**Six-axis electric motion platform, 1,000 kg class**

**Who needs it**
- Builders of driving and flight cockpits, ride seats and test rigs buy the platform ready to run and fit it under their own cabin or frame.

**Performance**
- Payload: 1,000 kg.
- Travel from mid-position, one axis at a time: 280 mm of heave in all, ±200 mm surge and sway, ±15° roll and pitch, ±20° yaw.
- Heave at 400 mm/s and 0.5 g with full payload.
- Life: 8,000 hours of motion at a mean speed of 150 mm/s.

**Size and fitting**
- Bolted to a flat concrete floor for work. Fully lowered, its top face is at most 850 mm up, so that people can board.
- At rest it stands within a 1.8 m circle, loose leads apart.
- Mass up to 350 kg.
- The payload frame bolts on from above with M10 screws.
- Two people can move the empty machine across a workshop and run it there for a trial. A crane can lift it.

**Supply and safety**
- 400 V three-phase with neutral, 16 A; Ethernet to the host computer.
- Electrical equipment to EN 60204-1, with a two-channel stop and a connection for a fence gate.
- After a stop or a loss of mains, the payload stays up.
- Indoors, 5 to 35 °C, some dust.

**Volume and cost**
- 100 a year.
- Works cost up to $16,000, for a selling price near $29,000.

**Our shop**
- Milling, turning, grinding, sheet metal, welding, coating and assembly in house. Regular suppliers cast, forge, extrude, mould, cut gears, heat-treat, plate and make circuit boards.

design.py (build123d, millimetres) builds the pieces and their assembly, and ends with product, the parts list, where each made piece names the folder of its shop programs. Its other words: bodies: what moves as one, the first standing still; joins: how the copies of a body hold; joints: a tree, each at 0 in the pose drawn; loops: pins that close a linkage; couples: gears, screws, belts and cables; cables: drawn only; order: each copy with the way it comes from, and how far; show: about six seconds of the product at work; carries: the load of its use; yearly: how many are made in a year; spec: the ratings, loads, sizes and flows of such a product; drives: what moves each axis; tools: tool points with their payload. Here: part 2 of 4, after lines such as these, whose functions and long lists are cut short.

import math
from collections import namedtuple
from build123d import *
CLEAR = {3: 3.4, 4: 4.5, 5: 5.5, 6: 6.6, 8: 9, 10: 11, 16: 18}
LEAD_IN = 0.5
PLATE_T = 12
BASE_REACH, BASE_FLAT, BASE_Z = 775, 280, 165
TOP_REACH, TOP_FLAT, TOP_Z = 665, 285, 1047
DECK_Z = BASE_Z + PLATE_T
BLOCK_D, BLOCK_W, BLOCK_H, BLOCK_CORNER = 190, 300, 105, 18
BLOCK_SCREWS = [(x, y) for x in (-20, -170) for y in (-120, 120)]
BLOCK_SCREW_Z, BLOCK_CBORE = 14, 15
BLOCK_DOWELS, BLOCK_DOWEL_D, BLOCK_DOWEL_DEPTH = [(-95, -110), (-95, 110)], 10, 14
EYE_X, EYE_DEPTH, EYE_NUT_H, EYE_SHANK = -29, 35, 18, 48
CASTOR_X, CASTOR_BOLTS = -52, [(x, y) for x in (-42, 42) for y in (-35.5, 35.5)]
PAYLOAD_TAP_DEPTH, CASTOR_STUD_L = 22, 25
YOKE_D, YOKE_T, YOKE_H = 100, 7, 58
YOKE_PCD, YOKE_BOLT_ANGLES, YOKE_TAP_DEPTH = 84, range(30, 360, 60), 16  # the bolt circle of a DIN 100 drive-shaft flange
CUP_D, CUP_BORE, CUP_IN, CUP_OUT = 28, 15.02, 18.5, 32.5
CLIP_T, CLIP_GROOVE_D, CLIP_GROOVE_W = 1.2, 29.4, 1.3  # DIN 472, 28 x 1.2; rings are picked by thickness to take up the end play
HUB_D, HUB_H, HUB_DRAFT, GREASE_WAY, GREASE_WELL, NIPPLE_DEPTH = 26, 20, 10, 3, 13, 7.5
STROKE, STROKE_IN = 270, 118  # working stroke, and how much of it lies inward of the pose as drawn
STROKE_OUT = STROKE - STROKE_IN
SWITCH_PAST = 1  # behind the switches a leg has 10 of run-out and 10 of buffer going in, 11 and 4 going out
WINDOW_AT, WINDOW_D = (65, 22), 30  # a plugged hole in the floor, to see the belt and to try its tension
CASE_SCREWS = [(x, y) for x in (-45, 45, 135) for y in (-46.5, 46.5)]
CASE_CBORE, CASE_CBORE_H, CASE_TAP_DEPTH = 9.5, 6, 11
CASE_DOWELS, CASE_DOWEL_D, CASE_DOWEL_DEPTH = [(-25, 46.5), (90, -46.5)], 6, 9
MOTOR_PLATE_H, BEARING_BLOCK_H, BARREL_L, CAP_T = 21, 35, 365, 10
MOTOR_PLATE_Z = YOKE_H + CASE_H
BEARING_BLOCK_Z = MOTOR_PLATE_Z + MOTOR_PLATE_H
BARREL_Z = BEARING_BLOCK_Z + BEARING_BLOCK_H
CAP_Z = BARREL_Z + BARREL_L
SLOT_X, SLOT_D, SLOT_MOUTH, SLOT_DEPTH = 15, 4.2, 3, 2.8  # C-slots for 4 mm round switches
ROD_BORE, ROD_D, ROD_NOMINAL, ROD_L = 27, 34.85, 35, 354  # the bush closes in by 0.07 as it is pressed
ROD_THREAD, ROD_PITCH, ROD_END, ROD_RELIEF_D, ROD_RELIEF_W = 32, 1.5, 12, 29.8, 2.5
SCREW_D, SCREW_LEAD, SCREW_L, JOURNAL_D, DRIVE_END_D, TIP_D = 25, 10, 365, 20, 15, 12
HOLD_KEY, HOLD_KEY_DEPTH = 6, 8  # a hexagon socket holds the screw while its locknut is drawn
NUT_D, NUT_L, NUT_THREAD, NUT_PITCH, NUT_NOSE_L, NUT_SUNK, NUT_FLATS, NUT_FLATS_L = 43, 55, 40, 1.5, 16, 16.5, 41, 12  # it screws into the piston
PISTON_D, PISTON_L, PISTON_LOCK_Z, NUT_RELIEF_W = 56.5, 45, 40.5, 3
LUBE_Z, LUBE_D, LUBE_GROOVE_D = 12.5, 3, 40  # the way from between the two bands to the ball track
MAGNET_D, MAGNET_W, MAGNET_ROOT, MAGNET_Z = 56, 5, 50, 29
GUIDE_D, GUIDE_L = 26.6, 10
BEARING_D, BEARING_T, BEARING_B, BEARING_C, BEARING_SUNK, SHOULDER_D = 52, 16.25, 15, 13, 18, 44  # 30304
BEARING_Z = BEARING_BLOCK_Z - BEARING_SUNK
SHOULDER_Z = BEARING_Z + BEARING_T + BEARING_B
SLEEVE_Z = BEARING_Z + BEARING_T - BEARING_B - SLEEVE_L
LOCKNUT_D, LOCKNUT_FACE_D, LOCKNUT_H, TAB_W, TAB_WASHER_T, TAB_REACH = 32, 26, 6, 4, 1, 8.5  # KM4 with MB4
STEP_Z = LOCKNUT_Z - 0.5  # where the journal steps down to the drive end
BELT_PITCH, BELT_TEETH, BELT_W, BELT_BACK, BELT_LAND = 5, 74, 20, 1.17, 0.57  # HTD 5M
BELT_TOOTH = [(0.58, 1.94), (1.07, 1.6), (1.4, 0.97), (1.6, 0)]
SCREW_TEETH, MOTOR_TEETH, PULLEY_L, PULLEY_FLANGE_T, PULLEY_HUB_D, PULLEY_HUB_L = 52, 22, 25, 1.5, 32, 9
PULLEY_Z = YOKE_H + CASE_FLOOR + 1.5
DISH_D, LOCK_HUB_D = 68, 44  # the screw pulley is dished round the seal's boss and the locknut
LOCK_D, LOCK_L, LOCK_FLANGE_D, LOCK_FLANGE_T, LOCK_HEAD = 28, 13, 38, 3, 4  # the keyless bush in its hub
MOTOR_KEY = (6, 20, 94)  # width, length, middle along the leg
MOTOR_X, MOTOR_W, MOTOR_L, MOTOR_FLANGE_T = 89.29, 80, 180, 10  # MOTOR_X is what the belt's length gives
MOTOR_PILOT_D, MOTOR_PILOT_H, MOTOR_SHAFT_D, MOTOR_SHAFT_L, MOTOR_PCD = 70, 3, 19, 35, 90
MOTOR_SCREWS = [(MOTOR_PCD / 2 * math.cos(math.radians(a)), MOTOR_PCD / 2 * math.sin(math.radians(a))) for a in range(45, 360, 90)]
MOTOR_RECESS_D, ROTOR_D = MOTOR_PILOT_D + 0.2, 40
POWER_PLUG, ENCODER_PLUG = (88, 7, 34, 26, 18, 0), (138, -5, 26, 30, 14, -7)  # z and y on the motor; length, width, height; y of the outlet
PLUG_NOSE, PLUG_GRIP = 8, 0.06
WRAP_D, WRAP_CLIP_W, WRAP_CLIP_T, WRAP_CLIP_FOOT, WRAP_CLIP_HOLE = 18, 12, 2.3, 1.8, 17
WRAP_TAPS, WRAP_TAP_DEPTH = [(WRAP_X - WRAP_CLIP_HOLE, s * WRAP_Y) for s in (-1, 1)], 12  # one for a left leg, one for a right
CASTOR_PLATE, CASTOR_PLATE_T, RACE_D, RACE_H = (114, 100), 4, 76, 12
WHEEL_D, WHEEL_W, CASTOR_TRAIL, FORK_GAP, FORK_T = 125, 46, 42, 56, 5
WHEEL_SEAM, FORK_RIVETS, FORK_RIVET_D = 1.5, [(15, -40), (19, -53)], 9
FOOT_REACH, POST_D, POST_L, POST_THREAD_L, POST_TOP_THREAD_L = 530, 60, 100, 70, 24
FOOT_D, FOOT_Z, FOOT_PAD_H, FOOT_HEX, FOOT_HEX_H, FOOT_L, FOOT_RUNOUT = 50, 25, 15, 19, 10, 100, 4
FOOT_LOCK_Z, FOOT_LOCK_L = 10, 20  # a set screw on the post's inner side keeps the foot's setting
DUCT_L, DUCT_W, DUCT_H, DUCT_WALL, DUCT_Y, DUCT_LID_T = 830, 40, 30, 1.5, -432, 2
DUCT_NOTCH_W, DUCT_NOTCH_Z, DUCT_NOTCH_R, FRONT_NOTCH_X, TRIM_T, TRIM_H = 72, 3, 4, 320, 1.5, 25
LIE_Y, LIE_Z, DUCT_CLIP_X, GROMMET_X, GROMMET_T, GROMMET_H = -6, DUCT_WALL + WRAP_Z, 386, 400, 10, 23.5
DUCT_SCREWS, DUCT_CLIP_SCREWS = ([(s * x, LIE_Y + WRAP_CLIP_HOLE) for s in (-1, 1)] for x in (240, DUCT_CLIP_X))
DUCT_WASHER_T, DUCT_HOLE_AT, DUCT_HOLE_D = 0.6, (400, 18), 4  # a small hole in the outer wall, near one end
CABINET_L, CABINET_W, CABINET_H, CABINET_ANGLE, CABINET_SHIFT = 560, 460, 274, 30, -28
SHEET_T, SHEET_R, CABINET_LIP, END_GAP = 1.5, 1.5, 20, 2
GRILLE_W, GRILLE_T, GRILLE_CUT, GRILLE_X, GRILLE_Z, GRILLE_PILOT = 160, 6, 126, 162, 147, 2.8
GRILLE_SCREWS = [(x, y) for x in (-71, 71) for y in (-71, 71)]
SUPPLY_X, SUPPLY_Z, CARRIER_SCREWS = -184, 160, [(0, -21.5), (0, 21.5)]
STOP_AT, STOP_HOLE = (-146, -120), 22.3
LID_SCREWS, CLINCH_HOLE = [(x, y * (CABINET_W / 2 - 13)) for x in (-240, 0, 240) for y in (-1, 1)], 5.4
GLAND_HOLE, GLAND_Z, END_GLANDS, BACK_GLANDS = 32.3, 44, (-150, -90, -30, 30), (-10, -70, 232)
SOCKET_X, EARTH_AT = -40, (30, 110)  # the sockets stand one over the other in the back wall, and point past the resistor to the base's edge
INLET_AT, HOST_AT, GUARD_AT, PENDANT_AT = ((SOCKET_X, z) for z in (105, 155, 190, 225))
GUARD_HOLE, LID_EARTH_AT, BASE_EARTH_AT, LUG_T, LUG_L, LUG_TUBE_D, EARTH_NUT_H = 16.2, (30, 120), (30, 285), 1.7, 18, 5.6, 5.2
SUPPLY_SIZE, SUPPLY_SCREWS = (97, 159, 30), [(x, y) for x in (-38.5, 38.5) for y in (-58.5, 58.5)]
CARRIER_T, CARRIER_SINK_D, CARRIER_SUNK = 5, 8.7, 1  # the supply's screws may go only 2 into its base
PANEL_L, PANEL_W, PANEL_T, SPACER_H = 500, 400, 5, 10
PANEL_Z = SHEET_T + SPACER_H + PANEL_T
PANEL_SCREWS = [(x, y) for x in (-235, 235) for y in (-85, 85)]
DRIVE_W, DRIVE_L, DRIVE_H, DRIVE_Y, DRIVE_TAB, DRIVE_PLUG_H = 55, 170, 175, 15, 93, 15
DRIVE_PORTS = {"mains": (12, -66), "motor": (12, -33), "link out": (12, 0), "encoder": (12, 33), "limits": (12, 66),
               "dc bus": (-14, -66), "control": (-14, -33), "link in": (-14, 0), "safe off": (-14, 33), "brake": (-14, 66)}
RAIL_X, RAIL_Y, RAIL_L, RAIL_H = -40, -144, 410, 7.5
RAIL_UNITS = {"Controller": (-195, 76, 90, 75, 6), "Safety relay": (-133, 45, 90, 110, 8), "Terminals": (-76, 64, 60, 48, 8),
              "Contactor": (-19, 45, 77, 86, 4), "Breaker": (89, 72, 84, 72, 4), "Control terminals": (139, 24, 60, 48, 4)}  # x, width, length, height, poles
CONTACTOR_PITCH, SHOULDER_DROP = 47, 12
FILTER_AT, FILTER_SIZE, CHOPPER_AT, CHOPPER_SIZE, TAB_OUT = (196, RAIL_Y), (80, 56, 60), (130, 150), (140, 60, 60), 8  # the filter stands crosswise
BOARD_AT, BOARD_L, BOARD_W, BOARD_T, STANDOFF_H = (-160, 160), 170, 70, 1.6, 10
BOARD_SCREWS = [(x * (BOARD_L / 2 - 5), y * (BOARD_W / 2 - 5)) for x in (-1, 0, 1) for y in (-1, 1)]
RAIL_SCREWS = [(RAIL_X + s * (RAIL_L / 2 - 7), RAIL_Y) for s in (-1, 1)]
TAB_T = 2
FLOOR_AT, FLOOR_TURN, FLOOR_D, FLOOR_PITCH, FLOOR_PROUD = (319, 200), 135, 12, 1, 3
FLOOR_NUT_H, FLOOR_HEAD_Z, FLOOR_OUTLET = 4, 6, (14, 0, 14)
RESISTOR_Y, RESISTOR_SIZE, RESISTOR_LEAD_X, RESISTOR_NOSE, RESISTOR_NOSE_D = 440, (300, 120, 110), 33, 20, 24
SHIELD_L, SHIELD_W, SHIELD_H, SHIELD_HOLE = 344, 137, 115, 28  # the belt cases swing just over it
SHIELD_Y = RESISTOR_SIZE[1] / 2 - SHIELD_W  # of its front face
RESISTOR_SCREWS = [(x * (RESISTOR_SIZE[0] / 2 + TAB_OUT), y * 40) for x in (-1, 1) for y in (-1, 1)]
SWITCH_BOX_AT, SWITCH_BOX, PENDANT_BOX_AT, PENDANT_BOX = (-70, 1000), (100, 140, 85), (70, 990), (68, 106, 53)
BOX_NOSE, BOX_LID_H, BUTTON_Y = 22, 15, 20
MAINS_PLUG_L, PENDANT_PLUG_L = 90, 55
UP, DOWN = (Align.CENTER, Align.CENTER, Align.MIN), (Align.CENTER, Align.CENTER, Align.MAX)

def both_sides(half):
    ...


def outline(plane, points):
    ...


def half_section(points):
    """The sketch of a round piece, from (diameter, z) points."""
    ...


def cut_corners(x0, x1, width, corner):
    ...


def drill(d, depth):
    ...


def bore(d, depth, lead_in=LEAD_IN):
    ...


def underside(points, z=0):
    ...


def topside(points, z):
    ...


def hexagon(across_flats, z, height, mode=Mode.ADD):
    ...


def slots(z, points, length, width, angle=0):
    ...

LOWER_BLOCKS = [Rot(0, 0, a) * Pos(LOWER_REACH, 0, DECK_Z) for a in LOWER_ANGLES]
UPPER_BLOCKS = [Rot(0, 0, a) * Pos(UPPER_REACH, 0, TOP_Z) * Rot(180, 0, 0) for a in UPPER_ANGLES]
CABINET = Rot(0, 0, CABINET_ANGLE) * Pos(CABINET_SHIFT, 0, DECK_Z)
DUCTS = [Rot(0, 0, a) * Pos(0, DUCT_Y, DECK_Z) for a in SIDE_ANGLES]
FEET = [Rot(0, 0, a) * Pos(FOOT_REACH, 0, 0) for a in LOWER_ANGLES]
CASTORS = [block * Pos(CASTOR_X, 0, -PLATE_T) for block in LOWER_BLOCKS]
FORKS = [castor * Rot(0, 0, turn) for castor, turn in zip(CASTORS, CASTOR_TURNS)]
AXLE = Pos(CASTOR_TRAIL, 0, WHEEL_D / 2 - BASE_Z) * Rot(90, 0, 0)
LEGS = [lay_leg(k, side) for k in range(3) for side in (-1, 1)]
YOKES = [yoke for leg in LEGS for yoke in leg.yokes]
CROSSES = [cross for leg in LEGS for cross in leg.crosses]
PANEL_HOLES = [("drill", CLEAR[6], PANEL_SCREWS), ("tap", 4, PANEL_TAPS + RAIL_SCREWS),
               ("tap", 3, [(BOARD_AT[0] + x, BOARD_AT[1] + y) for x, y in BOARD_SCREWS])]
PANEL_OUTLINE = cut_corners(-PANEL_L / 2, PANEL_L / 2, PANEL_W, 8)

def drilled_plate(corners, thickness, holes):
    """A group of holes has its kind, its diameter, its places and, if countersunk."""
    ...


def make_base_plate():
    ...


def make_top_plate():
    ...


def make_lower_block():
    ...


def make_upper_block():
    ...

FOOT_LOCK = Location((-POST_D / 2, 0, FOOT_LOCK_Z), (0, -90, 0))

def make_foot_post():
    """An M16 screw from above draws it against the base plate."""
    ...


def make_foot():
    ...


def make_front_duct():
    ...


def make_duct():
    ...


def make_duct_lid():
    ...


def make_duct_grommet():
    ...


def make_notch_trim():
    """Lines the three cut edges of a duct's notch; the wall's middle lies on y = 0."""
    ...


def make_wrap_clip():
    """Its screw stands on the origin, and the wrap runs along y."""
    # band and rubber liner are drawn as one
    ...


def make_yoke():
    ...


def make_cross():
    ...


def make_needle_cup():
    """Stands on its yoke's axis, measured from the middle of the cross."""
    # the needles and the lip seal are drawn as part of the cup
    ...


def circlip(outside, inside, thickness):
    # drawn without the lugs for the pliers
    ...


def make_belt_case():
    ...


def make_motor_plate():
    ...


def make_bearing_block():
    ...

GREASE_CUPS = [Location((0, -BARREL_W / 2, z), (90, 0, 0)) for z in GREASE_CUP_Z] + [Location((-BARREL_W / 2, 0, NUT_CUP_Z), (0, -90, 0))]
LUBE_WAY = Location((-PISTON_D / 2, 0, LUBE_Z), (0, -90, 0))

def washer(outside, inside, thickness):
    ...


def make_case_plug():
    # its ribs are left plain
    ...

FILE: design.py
def lip_seal(outside, inside, height):
    with BuildPart() as seal:
        revolve(half_section([(outside - 1, 0), (outside, 0.5), (outside, height), (outside - 3, height), (outside - 3, 1.5), (inside + 3.5, 1.5),
                              (inside + 2.5, height - 0.5), (inside, height - 0.5), (inside, height - 1.5), (inside + 1.5, 0)]), Axis.Z)
    return seal.part


def key_place(key, shaft_d):
    """A DIN 6885 key lies 0.6 of its height deep in the shaft, toward +x."""
    width, _, z = key
    return Location((shaft_d / 2 - 0.6 * width, 0, z), (0, 90, 0))


def make_key(key):
    width, length, _ = key
    with BuildPart() as part:
        extrude(slots(0, [(0, 0)], length, width), amount=width)
    return part.part


SCREW_TIP_Z = SHOULDER_Z + SCREW_L


def make_ball_screw():
    """Drawn in place along the leg."""
    # the ball track is left plain
    end, groove = STEP_Z - LOCK_L - LOCK_FLANGE_T + 0.5, SCREW_TIP_Z + GUIDE_L + 0.1
    with BuildPart() as screw:
        revolve(half_section([(0, end), (DRIVE_END_D - 1, end), (DRIVE_END_D, end + 0.5), (DRIVE_END_D, STEP_Z), (JOURNAL_D - 1, STEP_Z), (JOURNAL_D, STEP_Z + 0.5),
                              (JOURNAL_D, SHOULDER_Z), (SCREW_D, SHOULDER_Z), (SCREW_D, SCREW_TIP_Z), (TIP_D, SCREW_TIP_Z), (TIP_D, groove), (11.5, groove),
                              (11.5, groove + 1.1), (TIP_D, groove + 1.1), (TIP_D, groove + 3), (TIP_D - 1, groove + 3.5), (0, groove + 3.5)]), Axis.Z)
        hexagon(HOLD_KEY, end, HOLD_KEY_DEPTH, Mode.SUBTRACT)
        with BuildSketch(Plane.YZ.offset(TAB_REACH - 0.2).shift_origin((TAB_REACH - 0.2, 0, STEP_Z))):  # the slot for the tab washer's tongue
            SlotCenterToCenter(2 * (SLEEVE_Z + 1 - STEP_Z), TAB_W, rotation=90)
        extrude(amount=JOURNAL_D, mode=Mode.SUBTRACT)
    return screw.part


def make_ball_nut():
    """Drawn in the piston's frame; its shoulder bears in the piston's bore."""
    top = NUT_SUNK + NUT_NOSE_L
    low, body = top - NUT_L, NUT_D - 0.02
    with BuildPart() as nut:
        revolve(half_section([(SCREW_D + 0.1, low), (body - 2, low), (body, low + 1), (body, LUBE_Z - LUBE_D / 2), (LUBE_GROOVE_D, LUBE_Z - LUBE_D / 2),
                              (LUBE_GROOVE_D, LUBE_Z + LUBE_D / 2), (body, LUBE_Z + LUBE_D / 2), (body, NUT_SUNK), (NUT_THREAD, NUT_SUNK), (NUT_THREAD, top - 1),
                              (NUT_THREAD - 2, top), (SCREW_D + 0.1, top)]), Axis.Z)
        with Locations((0, 0, low + NUT_L / 2)):  # the balls run here, between the two wipers
            Cylinder(SCREW_D / 2 + 2, NUT_L - 4, mode=Mode.SUBTRACT)
        with Locations(LUBE_WAY):
            drill(LUBE_D - 0.5, PISTON_D / 2)
        with Locations((0, 0, low)), GridLocations(1, NUT_FLATS + NUT_D, 1, 2):
            Box(NUT_D, NUT_D, NUT_FLATS_L, align=UP, mode=Mode.SUBTRACT)
    return nut.part


def make_bearing_cup():
    with BuildPart() as cup:
        revolve(half_section([(41.3, 0), (BEARING_D - 3, 0), (BEARING_D, 1.5), (BEARING_D, BEARING_C), (46.5, BEARING_C)]), Axis.Z)
    return cup.part


def make_bearing_cone():
    # the rollers are one with the cone, and their cage is left out
    front = BEARING_T - BEARING_B
    with BuildPart() as cone:
        revolve(half_section([(JOURNAL_D, front), (29.5, front), (29.5, 3.1), (28.3, 3.1), (31, 13.3), (34.3, 13.3), (34.3, BEARING_T), (JOURNAL_D, BEARING_T)]), Axis.Z)
        with Locations(*[Rot(0, 0, 360 * k / 13) * Pos(18.35, 0, 7.8) * Rot(0, 9.4, 0) for k in range(13)]):
            Cone(3.57, 3.93, 10.5)
    return cone.part


def make_locknut():
    with BuildPart() as nut:
        revolve(half_section([(JOURNAL_D, 0), (LOCKNUT_D, 0), (LOCKNUT_D, LOCKNUT_H - 1.7), (LOCKNUT_FACE_D, LOCKNUT_H), (JOURNAL_D, LOCKNUT_H)]), Axis.Z)
        with PolarLocations(LOCKNUT_D / 2, 4):
            Box(4, TAB_W, 3 * LOCKNUT_H, mode=Mode.SUBTRACT)
    return nut.part


def make_tab_washer():
    """Its tongue lies in the screw's slot, and one of its eleven tabs is bent into a slot of the nut."""
    root = [(13.2, TAB_WASHER_T), (12.5, TAB_WASHER_T), (12.5, 0), (13, 0)]
    free, bent_in = [(17.5, -2.1), (17.9, -1.2)], [(14.1, -0.5), (14.1, -4), (15.1, -4), (15.1, 0.1)]
    with BuildPart() as lock:
        Cylinder(LOCKNUT_FACE_D / 2, TAB_WASHER_T, align=UP)
        Cylinder(JOURNAL_D / 2 + 0.05, TAB_WASHER_T, align=UP, mode=Mode.SUBTRACT)
        with Locations((TAB_REACH, 0)):
            Box(JOURNAL_D / 2 + 1 - TAB_REACH, TAB_W - 0.2, TAB_WASHER_T, align=(Align.MIN, Align.CENTER, Align.MIN))
        for k in range(11):
            extrude(outline(Plane.XZ.rotated((0, 0, 360 * k / 11)), root + (free if k else bent_in)), amount=TAB_W / 2 - 0.1, both=True)
    return lock.part


SCREW_PULLEY_R, MOTOR_PULLEY_R = (n * BELT_PITCH / (2 * math.pi) for n in (SCREW_TEETH, MOTOR_TEETH))
BELT_LEAN = math.asin((SCREW_PULLEY_R - MOTOR_PULLEY_R) / MOTOR_X)
BELT_RUN = MOTOR_X * math.cos(BELT_LEAN)
BELT_WRAP = MOTOR_PULLEY_R * (math.pi - 2 * BELT_LEAN)
BELT_PHASE = BELT_RUN + BELT_WRAP / 2  # a tooth lies at the far side of each pulley


def belt_point(s, out):
    """The point s along the pitch line, clockwise from the screw pulley's upper tangent, and out from it."""
    s %= BELT_TEETH * BELT_PITCH
    sin, cos, r1, r2 = math.sin(BELT_LEAN), math.cos(BELT_LEAN), SCREW_PULLEY_R + out, MOTOR_PULLEY_R + out
    if s < BELT_RUN:
        return r1 * sin + s * cos, r1 * cos - s * sin
    if (s := s - BELT_RUN) < BELT_WRAP:
        turn = math.pi / 2 - BELT_LEAN - s / MOTOR_PULLEY_R
        return MOTOR_X + r2 * math.cos(turn), r2 * math.sin(turn)
    if (s := s - BELT_WRAP) < BELT_RUN:
        return MOTOR_X + r2 * sin - s * cos, -r2 * cos - s * sin
    turn = BELT_LEAN - math.pi / 2 - (s - BELT_RUN) / SCREW_PULLEY_R
    return r1 * math.cos(turn), r1 * math.sin(turn)


def make_belt():
    tooth = [(-u, depth) for u, depth in BELT_TOOTH[::-1]] + BELT_TOOTH
    inside = [belt_point(BELT_PHASE + k * BELT_PITCH + u, -BELT_LAND - depth) for k in range(BELT_TEETH) for u, depth in tooth]
    a, b, c, d = (belt_point(s, BELT_BACK) for s in (0, BELT_RUN, BELT_RUN + BELT_WRAP, 2 * BELT_RUN + BELT_WRAP))
    with BuildPart() as belt:
        with BuildSketch():
            with BuildLine():
                Line(a, b)
                ThreePointArc(b, (MOTOR_X + MOTOR_PULLEY_R + BELT_BACK, 0), c)
                Line(c, d)
                ThreePointArc(d, (-SCREW_PULLEY_R - BELT_BACK, 0), a)
            make_face()
            Polygon(*inside[::-1], align=None, mode=Mode.SUBTRACT)
        extrude(amount=BELT_W / 2, both=True)
    return belt.part


def tip_radius(teeth):
    return teeth * BELT_PITCH / (2 * math.pi) - BELT_LAND


def pulley_teeth(teeth):
    groove = [(-2.16, 0.6), (-1.75, 1.25), (-1, 1.55), (0.3, 1.75)]
    with BuildSketch() as toothed:
        Circle(tip_radius(teeth))
        with PolarLocations(tip_radius(teeth), teeth):
            Polygon(*groove[::-1], *[(x, -y) for x, y in groove], align=None, mode=Mode.SUBTRACT)
    return toothed.sketch


def make_screw_pulley():
    """Its hub stands on the flange of the locking bush, whose nose lies against the screw's step."""
    web = STEP_Z - PULLEY_Z
    with BuildPart() as wheel:
        extrude(pulley_teeth(SCREW_TEETH), amount=PULLEY_L)
        Cylinder(LOCK_HUB_D / 2, LOCK_L - web, align=DOWN)
        with Locations((0, 0, PULLEY_L)):
            bore(DISH_D, PULLEY_L - web)
        with Locations(*underside([(0, 0)], web - LOCK_L)):
            bore(LOCK_D, LOCK_L)
    return wheel.part


def make_locking_bush():
    """Four M4 screws draw its two slit cones together, so that it grips shaft and hub."""
    # the cones and their screws are drawn as one
    with BuildPart() as bush:
        revolve(half_section([(DRIVE_END_D, -LOCK_FLANGE_T), (LOCK_FLANGE_D, -LOCK_FLANGE_T), (LOCK_FLANGE_D, 0), (LOCK_D, 0), (LOCK_D, LOCK_L - LEAD_IN),
                              (LOCK_D - 2 * LEAD_IN, LOCK_L), (DRIVE_END_D, LOCK_L)]), Axis.Z)
        with Locations((0, 0, -LOCK_FLANGE_T)), PolarLocations(DRIVE_END_D / 2 + 3.5, 4):
            Cylinder(3.3, LOCK_HEAD, align=DOWN)
            with Locations((0, 0, -LOCK_HEAD)):
                Cylinder(1.6, 2.2, align=UP, mode=Mode.SUBTRACT)
    return bush.part


MOTOR_LOCK_Z = PULLEY_L + PULLEY_HUB_L / 2


def make_motor_pulley():
    """Only the small pulley has flanges: the belt is hooked over it first, and the large one then slides into the belt."""
    length = PULLEY_L + PULLEY_HUB_L
    with BuildPart() as wheel:
        extrude(pulley_teeth(MOTOR_TEETH), amount=PULLEY_L)
        with Locations((0, 0, 0), (0, 0, PULLEY_L - PULLEY_FLANGE_T)):
            Cylinder(tip_radius(MOTOR_TEETH) + 2.7, PULLEY_FLANGE_T, align=UP)
        with Locations((0, 0, PULLEY_L)):
            Cylinder(PULLEY_HUB_D / 2, PULLEY_HUB_L, align=UP)
        Cylinder(MOTOR_SHAFT_D / 2, length, align=UP, mode=Mode.SUBTRACT)
        Box(MOTOR_SHAFT_D / 2 + 0.45 * MOTOR_KEY[0], MOTOR_KEY[0], length, align=(Align.MIN, Align.CENTER, Align.MIN), mode=Mode.SUBTRACT)
        with Locations(Location((0, 0, MOTOR_LOCK_Z), (90, 0, 0))):
            drill(5, PULLEY_HUB_D)
    return wheel.part


def make_motor():
    """Its flange lies on z = 0; stator, brake and encoder lie one behind the other."""
    half, cover_z, bearing = MOTOR_W / 2, MOTOR_L - 28, MOTOR_SHAFT_D + 0.1
    corner = [(half, 21), (half - 1.5, 22), (half - 1.5, 23.5), (half, 24.5), (half - 1, 26), (28, 26), (26, 28), (26, half - 1), (24.5, half), (23.5, half - 1.5), (22, half - 1.5), (21, half)]
    ribbed = [tuple(Vector(*p).rotate(Axis.Z, a))[:2] for a in range(0, 360, 90) for p in corner]
    with BuildPart() as motor:
        extrude(outline(Plane.XY, cut_corners(-half, half, MOTOR_W, 3)), amount=MOTOR_FLANGE_T, dir=(0, 0, 1))
        extrude(outline(Plane.XY, cut_corners(1 - half, half - 1, MOTOR_W - 2, 26)), amount=cover_z, dir=(0, 0, 1))
        for z0, z1 in ((MOTOR_FLANGE_T, 34), (34.8, 104), (104.8, cover_z - 0.8)):
            extrude(outline(Plane.XY.offset(z0), ribbed), amount=z1 - z0, dir=(0, 0, 1))
        extrude(outline(Plane.XY.offset(cover_z), cut_corners(-half, half, MOTOR_W, 15)), amount=MOTOR_L - cover_z, dir=(0, 0, 1))
        chamfer(motor.edges().group_by(Axis.Z)[-1], 3)
        Cylinder(MOTOR_PILOT_D / 2, MOTOR_PILOT_H, align=DOWN)
        with Locations(*topside(MOTOR_SCREWS, MOTOR_L)):
            drill(CLEAR[6], MOTOR_L)
            drill(11, MOTOR_L - MOTOR_FLANGE_T)
        for z, y, length, width, *_ in (POWER_PLUG, ENCODER_PLUG):
            with Locations(Location((half, y, z), (0, 90, 0))):
                Box(length - 6, width - 6, 6, align=UP)
        revolve(half_section([(0, -MOTOR_PILOT_H), (bearing, -MOTOR_PILOT_H), (bearing, 3), (ROTOR_D + 4, 3), (ROTOR_D + 4, cover_z - 7), (bearing, cover_z - 7),
                              (bearing, cover_z), (0, cover_z)]), Axis.Z, mode=Mode.SUBTRACT)
    return motor.part


def make_rotor():
    key = make_key(MOTOR_KEY)
    with BuildPart() as rotor:
        revolve(half_section([(0, -MOTOR_SHAFT_L), (MOTOR_SHAFT_D - 1, -MOTOR_SHAFT_L), (MOTOR_SHAFT_D, 0.5 - MOTOR_SHAFT_L), (MOTOR_SHAFT_D, 20), (ROTOR_D, 20), (ROTOR_D, 100),
                              (MOTOR_SHAFT_D, 100), (MOTOR_SHAFT_D, MOTOR_L - 30), (0, MOTOR_L - 30)]), Axis.Z)
        with Locations(Pos(0, 0, -BEARING_BLOCK_Z) * key_place(MOTOR_KEY, MOTOR_SHAFT_D)):
            add(key, mode=Mode.SUBTRACT)
    return rotor.part


def motor_plug(plug):
    """An angled plug; its cable leaves toward +x."""
    _, _, length, width, height, outlet = plug
    with BuildPart() as body:
        Box(length, width, height, align=UP)
        chamfer(body.edges().group_by(Axis.Z)[-1], 2.5)
        with Locations(Location((length / 2, outlet, height / 2), (0, 90, 0))):
            Cylinder(height / 2 - 2, PLUG_NOSE, align=UP)
        Box(length - 6 - PLUG_GRIP, width - 6 - PLUG_GRIP, 6, align=UP, mode=Mode.SUBTRACT)
    return body.part


SWITCH_L = 22


def make_limit_switch():
    with BuildPart() as switch:
        Cylinder(SLOT_D / 2, SWITCH_L)
        with Locations((0, SLOT_DEPTH / 2)):
            Box(SLOT_MOUTH - 0.2, SLOT_DEPTH, SWITCH_L)
    return switch.part


# ---------------------------------------------------------------- castors and eye bolts

def make_floor_switch():
    """Its plate's top face lies on z = 0, the plunger is free, and the lead leaves toward +x."""
    with BuildPart() as switch:
        revolve(half_section([(0, -PLATE_T - FLOOR_PROUD), (5, -PLATE_T - FLOOR_PROUD), (5, 1 - PLATE_T), (FLOOR_D, 1 - PLATE_T), (FLOOR_D, FLOOR_HEAD_Z),
                              (18, FLOOR_HEAD_Z), (18, 22), (0, 22)]), Axis.Z)
        with Locations(Location((0, 0, FLOOR_OUTLET[2]), (0, 90, 0))):
            Cylinder(3, FLOOR_OUTLET[0], align=UP)
    return switch.part


def make_castor_plate():
    with BuildPart() as plate:
        Box(*CASTOR_PLATE, CASTOR_PLATE_T, align=DOWN)
        fillet(plate.edges().filter_by(Axis.Z), 10)
        with Locations(*CASTOR_BOLTS):
            drill(CLEAR[10], CASTOR_PLATE_T)
        crown = CASTOR_PLATE_T + RACE_H + FORK_T
        revolve(half_section([(0, -CASTOR_PLATE_T), (RACE_D, -CASTOR_PLATE_T), (RACE_D - 4, -CASTOR_PLATE_T - RACE_H / 2), (16, -CASTOR_PLATE_T - RACE_H / 2),
                              (16, -crown - 0.1), (26, -crown - 0.1), (22, -crown - 4), (0, -crown - 4)]), Axis.Z)
    return plate.part


def make_castor_fork():
    top, axle = -CASTOR_PLATE_T - RACE_H, WHEEL_D / 2 - BASE_Z
    pedal = [(70, -6), (70, -3), (99, -3), (112, -34), (122, -70), (119, -71), (109, -35), (97, -6)]
    with BuildPart() as fork:
        with BuildSketch(Plane.XZ):
            Polygon((-38, top), (-34, top - 26), (CASTOR_TRAIL - 14, axle - 12), (CASTOR_TRAIL + 18, axle + 4), (50, top - 36), (38, top), align=None)
            with Locations((CASTOR_TRAIL, axle)):
                Circle(18.5)
        extrude(amount=FORK_GAP / 2 + FORK_T, both=True)
        with Locations(AXLE):
            Cylinder(12, FORK_GAP + 2 * FORK_T + 4)
        with Locations(*[(x, 0, z) for x, z in FORK_RIVETS]):
            Cylinder(FORK_RIVET_D / 2, FORK_GAP + 2 * FORK_T + 4, rotation=(90, 0, 0))
        with BuildSketch(Plane(AXLE)):  # the axle bolt's head and nut
            RegularPolygon(9.5, 6, major_radius=False)
        extrude(amount=FORK_GAP / 2 + FORK_T + 9, both=True)
        with Locations((0, 0, top - FORK_T)):
            Box(2 * WHEEL_D, FORK_GAP, BASE_Z, align=DOWN, mode=Mode.SUBTRACT)
        with Locations(AXLE):
            Cylinder(6, FORK_GAP + 2 * FORK_T + 22)
        with Locations((0, 0, top)):
            Cylinder(RACE_D / 2 - 2, RACE_H / 2 - 0.1, align=UP)
        with Locations((62, 0, top - 12)):  # the brake's pedal has a hinge of its own, but is drawn as part of the fork
            Box(64, FORK_GAP, 12)
        extrude(outline(Plane.XZ, [(x, top + z) for x, z in pedal]), amount=22, both=True)
        with Locations((58, 0, top - 12), (86, 0, top - 12)):  # the brake's rivet, and the pedal's pin
            Cylinder(4, FORK_GAP + 6, rotation=(90, 0, 0))
        Cylinder(8.1, 2 * BASE_Z, mode=Mode.SUBTRACT)
    return fork.part


def make_castor_wheel():
    half = [(12.1, FORK_GAP / 2 - 0.2), (36, FORK_GAP / 2 - 0.2), (40, WHEEL_W / 2 - 9), (WHEEL_D - 34, WHEEL_W / 2 - 9), (WHEEL_D - 28, WHEEL_W / 2),
            (WHEEL_D - 8, WHEEL_W / 2), (WHEEL_D - 2, WHEEL_W / 2 - 4), (WHEEL_D, WHEEL_W / 4), (WHEEL_D, WHEEL_SEAM / 2), (WHEEL_D - 1, WHEEL_SEAM / 2)]
    with BuildPart() as wheel:
        revolve(half_section(half + [(d, -z) for d, z in half[::-1]]), Axis.Z)
        with PolarLocations(WHEEL_D / 4 + 2, 6):
            Box(WHEEL_D / 4, 3, WHEEL_W - 6)
    return wheel.part


def make_eye_bolt():
    """The eye of DIN 580 M20, with a long shank."""
    with BuildPart() as bolt:
        revolve(half_section([(0, -EYE_SHANK), (17, -EYE_SHANK), (20, 1.5 - EYE_SHANK), (20, 0), (36, 0), (36, 6), (10, 14), (0, 14)]), Axis.Z)
        with Locations(Location((0, 0, 35), (90, 0, 0))):
            Torus(28, 8)
    return bolt.part


# ---------------------------------------------------------------- cabinet

FRONT_WALL = Location((0, -CABINET_W / 2, 0), (90, 0, 0))  # z points out of each wall, y up
BACK_WALL = Rot(0, 0, 180) * FRONT_WALL
END_WALL = Rot(0, 0, 90) * Location((0, -CABINET_L / 2, 0), (90, 0, 0))
GRILLES = [wall * Pos(GRILLE_X, GRILLE_Z) for wall in (FRONT_WALL, BACK_WALL)]
GRILLE_HOLES = [(GRILLE_PILOT, GRILLE_X + x, GRILLE_Z + z) for x, z in GRILLE_SCREWS]
FRONT_HOLES = GRILLE_HOLES + [(CLEAR[4], SUPPLY_X + x, SUPPLY_Z + z) for x, z in CARRIER_SCREWS]
BACK_HOLES = GRILLE_HOLES + [(d, -x, z) for d, (x, z) in [*[(GLAND_HOLE, (x, GLAND_Z)) for x in BACK_GLANDS], (GLAND_HOLE, INLET_AT),
                                                          (STOP_HOLE, HOST_AT), (GUARD_HOLE, GUARD_AT), (GUARD_HOLE, PENDANT_AT), (CLEAR[6], EARTH_AT)]]


def folded_tube(plane, width, height):
    """The section of a sheet folded round a rectangle, from which the open side is then cut."""
    with BuildSketch(plane) as sketch:
        RectangleRounded(width, height, SHEET_R + SHEET_T)
        RectangleRounded(width - 2 * SHEET_T, height - 2 * SHEET_T, SHEET_R, mode=Mode.SUBTRACT)
    return sketch.sketch


def make_cabinet_body():
    with BuildPart() as body:
        extrude(folded_tube(Plane.YZ.shift_origin((0, 0, CABINET_H / 2)), CABINET_W, CABINET_H), amount=CABINET_L / 2, both=True)
        with Locations((0, 0, CABINET_H)):
            Box(CABINET_L, CABINET_W - 2 * CABINET_LIP, 4 * SHEET_T, mode=Mode.SUBTRACT)
        with Locations(*GRILLES):
            Box(GRILLE_CUT, GRILLE_CUT, 4 * SHEET_T, mode=Mode.SUBTRACT)
        for wall, holes in ((FRONT_WALL, FRONT_HOLES), (BACK_WALL, BACK_HOLES)):
            for d, x, z in holes:
                with Locations(wall * Pos(x, z)):
                    drill(d, SHEET_T)
        with Locations(*topside(PANEL_SCREWS, SHEET_T)):
            drill(CLEAR[6], SHEET_T)
        with Locations(*topside(LID_SCREWS, CABINET_H)):
            drill(CLINCH_HOLE, SHEET_T)
    return body.part


END_W, END_H = CABINET_W - 2 * SHEET_T, CABINET_H - SHEET_T
END_SIDE_H = END_H - 2 * (SHEET_R + SHEET_T + END_GAP)  # length of the two upright flanges
END_FLOOR_W, END_TOP_W = END_W - 2 * (SHEET_R + SHEET_T + END_GAP), CABINET_W - 2 * (CABINET_LIP + END_GAP)
END_MID = SHEET_T + END_H / 2


def cabinet_end(glands):
    """A tray that is spot-welded into the body; its outer face lies on z = 0, and y is up."""
    bend = SHEET_R + SHEET_T
    with BuildPart() as end:
        extrude(folded_tube(Plane.XZ.shift_origin((0, 0, -CABINET_LIP * 2)), END_W, 4 * CABINET_LIP), amount=END_SIDE_H / 2, both=True)
        extrude(folded_tube(Plane.YZ.shift_origin((0, 0, -CABINET_LIP * 2)), END_H, 4 * CABINET_LIP), amount=END_FLOOR_W / 2, both=True)
        split(bisect_by=Plane.XY.offset(-CABINET_LIP), keep=Keep.TOP)
        with Locations(*[(s * (END_TOP_W + CABINET_LIP * 2) / 2, END_H / 2 - bend - END_GAP) for s in (-1, 1)]):  # the top flange lies between the body's lips
            Box(2 * CABINET_LIP, CABINET_LIP, 3 * CABINET_LIP, align=(Align.CENTER, Align.MIN, Align.CENTER), mode=Mode.SUBTRACT)
        for y in glands:
            with Locations((y, GLAND_Z - END_MID)):
                drill(GLAND_HOLE, SHEET_T)
    return end.part


def make_cabinet_end():
    return cabinet_end(())


def make_gland_end():
    return cabinet_end(END_GLANDS)


LID_OUTLINE = cut_corners(-CABINET_L / 2, CABINET_L / 2, CABINET_W, 2)
LID_HOLES = [("drill", CLEAR[4], LID_SCREWS), ("drill", STOP_HOLE, [STOP_AT]), ("drill", CLEAR[6], [LID_EARTH_AT])]


def make_cabinet_lid():
    return drilled_plate(LID_OUTLINE, SHEET_T, LID_HOLES)


def make_mounting_plate():
    return drilled_plate(PANEL_OUTLINE, PANEL_T, PANEL_HOLES)


CARRIER_OUTLINE = cut_corners(-SUPPLY_SIZE[0] / 2, SUPPLY_SIZE[0] / 2, SUPPLY_SIZE[1], 2)
CARRIER_HOLES = [("drill", CLEAR[3], SUPPLY_SCREWS, CARRIER_SINK_D), ("tap", 4, CARRIER_SCREWS)]


def make_supply_carrier():
    return drilled_plate(CARRIER_OUTLINE, CARRIER_T, CARRIER_HOLES)


SHIELD_FOOT, SHIELD_FLOOR_L = SHEET_R + SHEET_T + END_GAP, SHIELD_L - 2 * (SHEET_R + SHEET_T + END_GAP)

def make_heat_shield():
    """A front with two wings and a floor; the resistor stands on the floor, and its screws hold both."""
    middle = SHIELD_Y + SHIELD_W
    with BuildPart() as shield:
        extrude(folded_tube(Plane.XY.offset(SHIELD_FOOT).shift_origin((0, middle, SHIELD_FOOT)), SHIELD_L, 2 * SHIELD_W), amount=SHIELD_H)
        extrude(folded_tube(Plane.YZ.shift_origin((0, middle, SHIELD_H)), 2 * SHIELD_W, 2 * SHIELD_H), amount=SHIELD_FLOOR_L / 2, both=True)
        split(bisect_by=Plane.XZ.offset(-middle), keep=Keep.TOP)
        split(bisect_by=Plane.XY.offset(SHIELD_H), keep=Keep.BOTTOM)
        with Locations(*topside(RESISTOR_SCREWS, SHEET_T)):
            drill(CLEAR[5], SHEET_T)
        with Locations(Location((RESISTOR_LEAD_X, SHIELD_Y, GLAND_Z), (90, 0, 0))):
            drill(SHIELD_HOLE, SHEET_T)
    return shield.part


def make_brake_board():
    corners = [(x * BOARD_L / 2, y * BOARD_W / 2) for x, y in ((1, -1), (1, 1), (-1, 1), (-1, -1))]
    return drilled_plate(corners, BOARD_T, [("drill", 3.2, BOARD_SCREWS)])


# ---------------------------------------------------------------- bought parts of the cabinet

def make_grille():
    with BuildPart() as grille:
        Box(GRILLE_W, GRILLE_W, GRILLE_T, align=UP)
        chamfer(grille.edges().group_by(Axis.Z)[-1], 4)
        Box(GRILLE_CUT - 1, GRILLE_CUT - 1, 16, align=DOWN)
        Box(GRILLE_CUT - 8, GRILLE_CUT - 8, 16, align=DOWN, mode=Mode.SUBTRACT)
        with Locations((0, 0, 1)), GridLocations(9.5, 1, 14, 1):  # upright louvres
            Box(5, 134, GRILLE_T, align=UP, mode=Mode.SUBTRACT)
        with GridLocations(9.5, 1, 12, 1):
            Box(5, GRILLE_CUT - 8, 2 * GRILLE_T, mode=Mode.SUBTRACT)
        with Locations(*topside(GRILLE_SCREWS, GRILLE_T)):
            drill(3.8, GRILLE_T)
            drill(7.5, 3)
    return grille.part


def make_filter_mat():
    with BuildPart() as mat:
        Box(GRILLE_CUT - 8, GRILLE_CUT - 8, 8, align=DOWN)
    return mat.part


def make_fan():
    with BuildPart() as fan:
        Box(120, 120, 38, align=DOWN)
        fillet(fan.edges().filter_by(Axis.Z), 6)
        drill(114, 38)
        Cylinder(24, 38, align=DOWN)
        with Locations((0, 0, -36)), PolarLocations(40, 4, 45):
            Box(40, 5, 4)
        with Locations(*[Rot(0, 0, 360 * k / 7) * Pos(38, 0, -16) * Rot(40, 0, 0) for k in range(7)]):
            Box(32, 26, 1.5)
    return fan.part


def panel_fitting(front, thread, reach, bore=0):
    """A round fitting on a wall at z = 0: (diameter, z) points of its front, and a threaded neck behind."""
    with BuildPart() as fitting:
        revolve(half_section([(bore, -reach), (thread, -reach), (thread, 0), *front, (bore, front[-1][1])]), Axis.Z)
    return fitting.part


def make_gland():
    body = panel_fitting([(36, 0), (36, 2), (31, 8), (31, 12), (35, 12), (35, 28), (27, 35)], 32, 10, 19)
    with BuildPart() as gland:
        add(body)
        hexagon(36, 1, 7)
        hexagon(36, 13, 11)
        Cylinder(9.5, 80, mode=Mode.SUBTRACT)
    return gland.part


def make_inlet():
    body = panel_fitting([(44, 0), (44, 4), (36, 4), (36, 24)], 32, 14)
    with BuildPart() as inlet:
        add(body)
        with Locations((0, 0, 24)):
            drill(30, 16)
        with Locations((0, 0, 8)), PolarLocations(9, 5):
            Cylinder(1.5, 12, align=UP)
    return inlet.part


def make_mains_plug():
    """Drawn in place on the inlet; its coupling ring screws over the inlet's shell."""
    with BuildPart() as plug:
        revolve(half_section([(36, 10), (43, 10), (44, 11), (44, 30), (34, 32), (34, 66), (26, 70), (26, MAINS_PLUG_L - 4), (20, MAINS_PLUG_L), (0, MAINS_PLUG_L),
                              (0, 9), (29.6, 9), (29.6, 24), (36, 24)]), Axis.Z)
        with Locations((0, 0, 9)), PolarLocations(9, 5):
            Cylinder(1.5, 12, align=UP, mode=Mode.SUBTRACT)
    return plug.part


def make_host_socket():
    body = panel_fitting([(28, 0), (28, 8)], 22, 20)
    with BuildPart() as socket:
        add(body)
        with Locations((0, 0, 8)):
            Box(12, 9, 14, align=DOWN, mode=Mode.SUBTRACT)
    return socket.part


def m12_socket():
    body = panel_fitting([(20, 0), (20, 4), (15, 4), (15, 13)], 16, 10)
    with BuildPart() as socket:
        add(body)
        with Locations((0, 0, 13)):
            drill(12, 9)
    return socket.part


def make_pendant_plug():
    """M12, drawn in place on its socket."""
    with BuildPart() as plug:
        revolve(half_section([(0, 5), (11, 5), (12, 5.5), (12, 13), (15, 13), (15, 24), (13, 25), (14, 42), (9, PENDANT_PLUG_L), (0, PENDANT_PLUG_L)]), Axis.Z)
    return plug.part


def make_earth_lug():
    with BuildPart() as lug:
        Cylinder(6, LUG_T, align=UP)
        Box(LUG_L / 2 + 1, LUG_TUBE_D - 1, LUG_T, align=(Align.MIN, Align.CENTER, Align.MIN))
        with Locations(Location((LUG_L, 0, LUG_TUBE_D / 2 + 0.1), (0, 90, 0))):
            Cylinder(LUG_TUBE_D / 2, LUG_L / 2, align=DOWN)
        Cylinder(3.2, LUG_T, align=UP, mode=Mode.SUBTRACT)
    return lug.part


def make_switch_knob():
    body = panel_fitting([(60, 0), (60, 6), (44, 8), (42, 16)], 22, 12)
    with BuildPart() as knob:
        add(body)
        Box(10, 48, 30, align=UP)
    return knob.part


def contact_block(size):
    """Screws onto the 22 mm neck of its operator, behind the sheet at z = 0."""
    with BuildPart() as block:
        Box(*size, align=DOWN)
        fillet(block.edges().filter_by(Axis.Z), 3)
        drill(22, 12)
    return block.part


STOP_BOX_H, STOP_BLOCK = 30, (30, 40, 45)


def switch_box(size, nose_d, ends):
    """An enclosure with a lid on four screws, and cable glands half way up its ends."""
    # the contacts inside are left out
    width, length, height = size
    with BuildPart() as box:
        for z0, z1, inset in ((0, height - BOX_LID_H - 1, 0), (0, height - 2, 1), (height - BOX_LID_H, height, 0)):
            with BuildSketch(Plane.XY.offset(z0)):
                RectangleRounded(width - 2 * inset, length - 2 * inset, 6)
            extrude(amount=z1 - z0)
        with Locations((0, 0, height)), GridLocations(width - 14, length - 14, 2, 2):
            drill(7, 3)
        with Locations(*[Location((0, end * length / 2, height / 2), (-90 * end, 0, 0)) for end in ends]):
            Cylinder(nose_d / 2, BOX_NOSE, align=UP)
    return box.part


def make_main_switch():
    """The site's cable comes in at +y, and the machine's lead leaves at -y."""
    body = switch_box(SWITCH_BOX, 30, (-1, 1))
    with BuildPart() as switch:
        add(body)
        with Locations((0, 0, SWITCH_BOX[2])):
            drill(22, 12)
    return switch.part


def make_pendant():
    """It has the seat of a stop button, and a flush reset button."""
    body = switch_box(PENDANT_BOX, 18, (-1,))
    with BuildPart() as pendant:
        add(body)
        with Locations((0, BUTTON_Y, PENDANT_BOX[2])):
            drill(20, 12)
        with Locations((0, -BUTTON_Y - 5, PENDANT_BOX[2])):
            Cylinder(14.5, 8, align=UP)
            with Locations((0, 0, 8)):
                drill(23, 1.5)
    return pendant.part


def make_stop_box():
    with BuildPart() as box:
        Box(68, 68, STOP_BOX_H, align=UP)
        fillet(box.edges().filter_by(Axis.Z), 5)
        chamfer(box.edges().group_by(Axis.Z)[-1], 1.5)
        Cylinder(11, 12, align=DOWN)
        with Locations((0, 0, STOP_BOX_H)):
            drill(20, 12)
    return box.part


def make_stop_button():
    with BuildPart() as button:
        revolve(half_section([(0, -12), (20, -12), (20, 6), (40, 6), (40, 11), (32, 15), (16, 17), (0, 17.5)]), Axis.Z)
    return button.part


def make_servo_drive():
    with BuildPart() as drive:
        Box(DRIVE_W, DRIVE_L, DRIVE_H, align=UP)
        chamfer(drive.edges().group_by(Axis.Z)[-1], 2)
        with Locations((DRIVE_W / 2, 0, 45)), GridLocations(1, 14, 1, 11):  # heat sink
            Box(24, 8, 70, mode=Mode.SUBTRACT)
        Box(DRIVE_W, 2 * DRIVE_TAB + 14, TAB_T, align=UP)
        with Locations((0, -DRIVE_TAB, TAB_T), (0, DRIVE_TAB, TAB_T)):
            drill(CLEAR[4], TAB_T)
        with Locations(*topside(DRIVE_PORTS.values(), DRIVE_H)):
            Box(15, 28, DRIVE_PLUG_H, align=UP)
    return drive.part


def footed_box(size):
    with BuildPart() as box:
        Box(*size, align=UP)
        chamfer(box.edges().filter_by(Axis.X).group_by(Axis.Z)[-1], 3)
        Box(size[0] + 4 * TAB_OUT - 4, size[1] - 16, TAB_T, align=UP)
        with Locations(*[(s * (size[0] / 2 + TAB_OUT), 0, TAB_T) for s in (-1, 1)]):
            drill(CLEAR[4], TAB_T)
    return box.part


def make_braking_resistor():
    """The leads enter at -y."""
    # the cage is drawn solid, with its vents sunk in
    length, width, height = RESISTOR_SIZE
    with BuildPart() as resistor:
        Box(*RESISTOR_SIZE, align=UP)
        chamfer(resistor.edges().filter_by(Axis.X).group_by(Axis.Z)[-1], 3)
        with Locations((0, 0, height)), GridLocations(15, 1, length // 15 - 2, 1):
            Box(6, width - 24, 12, mode=Mode.SUBTRACT)
        with Locations((0, 0, 0.75 * height), (0, 0, 0.12 * height)), GridLocations(15, width, length // 15 - 2, 2):
            Box(6, 12, 0.16 * height, mode=Mode.SUBTRACT)
        Box(length + 4 * TAB_OUT - 2, width - 20, TAB_T, align=UP)
        with Locations(*topside(RESISTOR_SCREWS, TAB_T)):
            drill(CLEAR[5], TAB_T)
        with Locations(Location((RESISTOR_LEAD_X, -width / 2, GLAND_Z - SHEET_T), (90, 0, 0))):
            Cylinder(RESISTOR_NOSE_D / 2, RESISTOR_NOSE, align=UP)
    return resistor.part


def make_supply():
    """Its base lies on the carrier at z = 0, the terminals are at +y."""
    with BuildPart() as supply:
        Box(*SUPPLY_SIZE, align=DOWN)
        with Locations((0, SUPPLY_SIZE[1] / 2, -SUPPLY_SIZE[2])):
            Box(SUPPLY_SIZE[0] - 20, 30, 24, mode=Mode.SUBTRACT)
        with Locations((0, -10, -SUPPLY_SIZE[2])), GridLocations(10, 1, 8, 1):
            Box(4, 100, 3, mode=Mode.SUBTRACT)
        with Locations(*SUPPLY_SCREWS):
            drill(3, 4)
    return supply.part


def make_rail():
    """EN 60715 top-hat rail, 35 x 7.5."""
    with BuildPart() as rail:
        extrude(outline(Plane.YZ, both_sides([(13.5, 0), (13.5, RAIL_H - 1), (17.5, RAIL_H - 1), (17.5, RAIL_H), (12.5, RAIL_H), (12.5, 1)])), amount=RAIL_L / 2, both=True)
        with Locations(*[(x - RAIL_X, 0, 1) for x, _ in RAIL_SCREWS]):
            drill(CLEAR[4], 1)
    return rail.part


def rail_unit(name):
    """Its foot clips over the rail; a row of screw terminals lies on each shoulder."""
    _, width, length, height, poles = RAIL_UNITS[name]
    shoulder = height - SHOULDER_DROP
    side = [(16.5, 4), (length / 2, 4), (length / 2, shoulder), (length / 2 - 16, shoulder), (length / 2 - 16, height)]
    with BuildPart() as unit:
        extrude(outline(Plane.YZ, both_sides([(17.5, RAIL_H), (17.5, RAIL_H - 1), (16.9, RAIL_H - 1), (17.6, 4), *side[1:]])), amount=width / 2, both=True)
        with Locations((0, 0, shoulder)), GridLocations(width / poles, length - 8, poles, 2):
            drill(4, 4)
    return unit.part


# ---------------------------------------------------------------- standard fasteners

def cap_screw(d, length):
    """ISO 4762."""
    head, key = {4: (7, 3), 5: (8.5, 4), 6: (10, 5), 8: (13, 6), 16: (24, 14)}[d]
    with BuildPart() as screw:
        revolve(half_section([(0, -length), (d - 1.2, -length), (d, 0.6 - length), (d, 0), (head, 0), (head, 0.9 * d), (head - 0.2 * d, d), (0, d)]), Axis.Z)
        hexagon(key, d, -0.55 * d, Mode.SUBTRACT)
    return screw.part


def sunk_screw(d, length):
    """ISO 10642; its head is flush with z = 0."""
    with BuildPart() as screw:
        revolve(half_section([(0, -length), (0.8 * d, -length), (d, 0.1 * d - length), (d, -0.62 * d), (2.24 * d, 0), (0, 0)]), Axis.Z)
        hexagon(2 * d / 3, 0, -0.44 * d, Mode.SUBTRACT)
    return screw.part


def hex_bolt(d, length):
    """ISO 4017."""
    flats, height = {6: (10, 4)}[d]
    with BuildPart() as bolt:
        hexagon(flats, 0, height)
        revolve(half_section([(0, 0), (1.2 * flats, 0), (1.2 * flats, height - 0.08 * flats), (flats - 0.5, height), (0, height)]), Axis.Z, mode=Mode.INTERSECT)
        revolve(half_section([(0, -length), (d - 1.2, -length), (d, 0.6 - length), (d, 0), (0, 0)]), Axis.Z)
    return bolt.part


def hex_nut(d, flats, height):
    with BuildPart() as nut:
        hexagon(flats, 0, height)
        edge = 0.06 * flats
        revolve(half_section([(d, 0), (flats - 0.2, 0), (1.2 * flats, edge), (1.2 * flats, height - edge), (flats - 0.2, height), (d, height)]), Axis.Z, mode=Mode.INTERSECT)
    return nut.part


def square_nut(d, flats, height):
    """DIN 557: it bears with its flat face, and the other is chamfered."""
    with BuildPart() as nut:
        Box(flats, flats, height, align=UP)
        edge = flats / 4 * math.tan(math.radians(30))
        revolve(half_section([(d, 0), (1.5 * flats, 0), (1.5 * flats, height - edge), (flats - 0.2, height), (d, height)]), Axis.Z, mode=Mode.INTERSECT)
    return nut.part


def pan_screw(d, length, head, height):
    with BuildPart() as screw:
        revolve(half_section([(0, -length), (0.8 * d, -length), (d, 0.12 * d - length), (d, 0), (head, 0), (head, 0.45 * height), (0.6 * head, height), (0, height)]), Axis.Z)
        with Locations((0, 0, height)):
            Box(0.5 * head, 0.2 * d, height, mode=Mode.SUBTRACT)
            Box(0.2 * d, 0.5 * head, height, mode=Mode.SUBTRACT)
    return screw.part


def set_screw(d, length):
    """ISO 4026; its socket lies on z = 0."""
    with BuildPart() as screw:
        revolve(half_section([(0, -length), (d - 1.2, -length), (d, 0.6 - length), (d, 0), (0, 0)]), Axis.Z)
        hexagon(d / 2, 0, -0.39 * length, Mode.SUBTRACT)
    return screw.part


def dowel(d, length):
    with BuildPart() as pin:
        Cylinder(d / 2, length, align=UP)
        chamfer(pin.edges().filter_by(GeomType.CIRCLE), 0.1 * d)
    return pin.part


def make_clinch_nut():
    with BuildPart() as nut:
        revolve(half_section([(4, -0.9), (CLINCH_HOLE, -0.9), (CLINCH_HOLE, 0), (7.9, 0), (7.9, 2), (4, 2)]), Axis.Z)
    return nut.part


def make_standoff():
    with BuildPart() as standoff:
        hexagon(5.5, 0, STANDOFF_H)
        Cylinder(1.5, 5, align=DOWN)
        with Locations((0, 0, STANDOFF_H)):
            drill(3, 7)
    return standoff.part


# ---------------------------------------------------------------- assembly

FLIP = Rot(180, 0, 0)
BLOCKS = LOWER_BLOCKS + UPPER_BLOCKS
CYLINDERS, PISTONS = [leg.cylinder for leg in LEGS], [leg.piston for leg in LEGS]
MOTOR = Pos(MOTOR_X, 0, BEARING_BLOCK_Z)
CAP = Pos(0, 0, CAP_Z + CAP_T) * FLIP
ROD_FLANGE = Pos(0, 0, PISTON_L + ROD_L - 2 * ROD_END)
BEARINGS = [Pos(0, 0, BEARING_Z), Pos(0, 0, BEARING_Z + 2 * BEARING_T) * FLIP]
EYES = [Location((0, 0, YOKE_H), (0, a, 0)) for a in (-90, 90)]
BOLTS = [Rot(0, 0, a - 90) * Pos(0, YOKE_PCD / 2, YOKE_T) for a in YOKE_BOLT_ANGLES]
MAGNET_MID = (PISTONS[0].position - CYLINDERS[0].position).length + MAGNET_Z + MAGNET_W / 2
LIMITS = [(SLOT_X, MAGNET_MID - STROKE_IN - SWITCH_PAST), (-SLOT_X, MAGNET_MID + STROKE_OUT + SWITCH_PAST)]  # x and z of the two switches
WRAP_CLIPS = ([leg.cylinder * Pos(*WRAP_TAPS[leg.side > 0], BEARING_BLOCK_Z) for leg in LEGS]
              + [place * Pos(x, y, DUCT_WALL) * Rot(0, 0, -90) for place in DUCTS for x, y in DUCT_CLIP_SCREWS])
NOTCHES = [place * Pos(x, (DUCT_W - DUCT_WALL) / 2) for place, x in zip(DUCTS, (FRONT_NOTCH_X, 0, 0))]
GREASE_POINTS = [at * Pos(0, 0, BARREL_Z) * cup for at in CYLINDERS for cup in GREASE_CUPS] + [cross * Pos(0, 0, HUB_H / 2) for cross in CROSSES]
PANEL = CABINET * Pos(0, 0, PANEL_Z)
GLANDS = [CABINET * END_WALL * Pos(y, GLAND_Z) for y in END_GLANDS] + [CABINET * BACK_WALL * Pos(-x, GLAND_Z) for x in BACK_GLANDS]
INLET, HOST, GUARD, PENDANT_SOCKET, EARTH = (CABINET * BACK_WALL * Pos(-x, z) for x, z in (INLET_AT, HOST_AT, GUARD_AT, PENDANT_AT, EARTH_AT))
SWITCH, PENDANT = (CABINET * Pos(*at, -DECK_Z) for at in (SWITCH_BOX_AT, PENDANT_BOX_AT))
SUPPLY = CABINET * FRONT_WALL * Pos(SUPPLY_X, SUPPLY_Z, -SHEET_T - CARRIER_T)
STOP, LID_EARTH = (CABINET * Pos(*at, CABINET_H + SHEET_T) for at in (STOP_AT, LID_EARTH_AT))
BASE_EARTH = CABINET * Pos(*BASE_EARTH_AT)
FLOOR_SWITCH = CABINET * Pos(*FLOOR_AT) * Rot(0, 0, FLOOR_TURN)
BOARD = PANEL * Pos(*BOARD_AT, STANDOFF_H)
INSIDE = Pos(0, 0, -SHEET_T)
# The supply's earth has a nut of its own; the lugs for the terminals and the lid lie over it, under a second one
LUGS = [stud * INSIDE * FLIP * Pos(0, 0, z) * Rot(0, 0, a) for stud, z, a in
        ((EARTH, 0, 0), (EARTH, LUG_T + EARTH_NUT_H, -90), (EARTH, 2 * LUG_T + EARTH_NUT_H, 180), (LID_EARTH, 0, 180))]
OUTER_LUGS = [place * Rot(0, 0, -90) for place in (EARTH, BASE_EARTH)]  # from the stud's head to the base plate


def plug_place(plug):
    return MOTOR * Location((MOTOR_W / 2, plug[1], plug[0]), (0, 90, 0))


def each(frames, places, shape):
    return [frame * place * shape for frame in frames for place in (places if isinstance(places, list) else [places])]


if __name__ == "__main__":
    assembly = Compound(children=[
        Pos(0, 0, BASE_Z) * make_base_plate(),  # Base plate-1
        Pos(0, 0, TOP_Z) * make_top_plate(),  # Top plate-1
        *each(LOWER_BLOCKS, Pos(), make_lower_block()),  # Lower block
        *each(UPPER_BLOCKS, Pos(), make_upper_block()),  # Upper block
        *each(BLOCKS, topside(BLOCK_SCREWS, BLOCK_SCREW_Z), cap_screw(8, 25)),  # Block screw
        *each(BLOCKS, topside(BLOCK_DOWELS, 1 - PLATE_T), dowel(BLOCK_DOWEL_D, 24)),  # Block dowel
        *each(LOWER_BLOCKS, Pos(EYE_X, 0, BLOCK_H), hex_nut(20, 30, EYE_NUT_H)),  # Eye nut
        *each(LOWER_BLOCKS, Pos(EYE_X, 0, BLOCK_H + EYE_NUT_H) * Rot(0, 0, 90), make_eye_bolt()),  # Eye bolt
        *each(CASTORS, Pos(), make_castor_plate()),  # Castor plate
        *each(FORKS, Pos(), make_castor_fork()),  # Castor fork
        *each(FORKS, AXLE, make_castor_wheel()),  # Castor wheel
        *each(CASTORS, underside(CASTOR_BOLTS, PLATE_T - 0.5 - CASTOR_STUD_L), set_screw(10, CASTOR_STUD_L)),  # Castor screw
        *each(CASTORS, underside(CASTOR_BOLTS, -CASTOR_PLATE_T), hex_nut(10, 16, 8.4)),  # Castor nut
        *each(FEET, Pos(0, 0, BASE_Z - POST_L), make_foot_post()),  # Foot post
        *each(FEET, Pos(0, 0, DECK_Z), cap_screw(16, 30)),  # Post screw
        *each(FEET, Pos(0, 0, FOOT_Z), make_foot()),  # Foot
        *each(FEET, Pos(0, 0, BASE_Z - POST_L) * FOOT_LOCK * Pos(0, 0, FOOT_LOCK_L + (16 - POST_D) / 2), set_screw(8, FOOT_LOCK_L)),  # Foot lock
        DUCTS[0] * make_front_duct(),  # Front duct-1
        *each(DUCTS[1:], Pos(), make_duct()),  # Duct
        *each(DUCTS, Pos(0, 0, DUCT_H), make_duct_lid()),  # Duct lid
        *each(DUCTS, topside(DUCT_SCREWS, DUCT_WALL), washer(10, 5.3, DUCT_WASHER_T)),  # Duct washer
        *each(DUCTS, topside(DUCT_SCREWS, DUCT_WALL + DUCT_WASHER_T), pan_screw(5, 10, 9.5, 3.7)),  # Duct screw
        *each(NOTCHES, Pos(), make_notch_trim()),  # Notch trim
        *each(WRAP_CLIPS, Pos(), make_wrap_clip()),  # Wrap clip
        *each(WRAP_CLIPS, Pos(0, 0, WRAP_CLIP_FOOT), pan_screw(5, 12, 9.5, 3.7)),  # Clip screw
        *each(DUCTS, topside([(-GROMMET_X, 0), (GROMMET_X, 0)], DUCT_WALL), make_duct_grommet()),  # Duct grommet
        *each(YOKES, Pos(), make_yoke()),  # Yoke
        *each(YOKES, BOLTS, cap_screw(8, 20)),  # Yoke bolt
        *each(YOKES, EYES, make_needle_cup()),  # Needle cup
        *each(YOKES, [eye * Pos(0, 0, CUP_OUT) for eye in EYES], circlip(CLIP_GROOVE_D, 23.6, CLIP_T)),  # Cup circlip
        *each(CROSSES, Pos(), make_cross()),  # Cross
        *each(CYLINDERS, Pos(0, 0, YOKE_H), make_belt_case()),  # Belt case
        *each(CYLINDERS, Pos(*WINDOW_AT, YOKE_H), make_case_plug()),  # Case plug
        *each(CYLINDERS, underside(CASE_SCREWS, YOKE_H + CASE_CBORE_H), cap_screw(5, 40)),  # Case screw
        *each(CYLINDERS, topside(CASE_DOWELS, MOTOR_PLATE_Z - 8), dowel(CASE_DOWEL_D, 16)),  # Case dowel
        *each(CYLINDERS, Pos(0, 0, MOTOR_PLATE_Z), make_motor_plate()),  # Motor plate
        *each(CYLINDERS, Pos(0, 0, BEARING_BLOCK_Z), make_bearing_block()),  # Bearing block
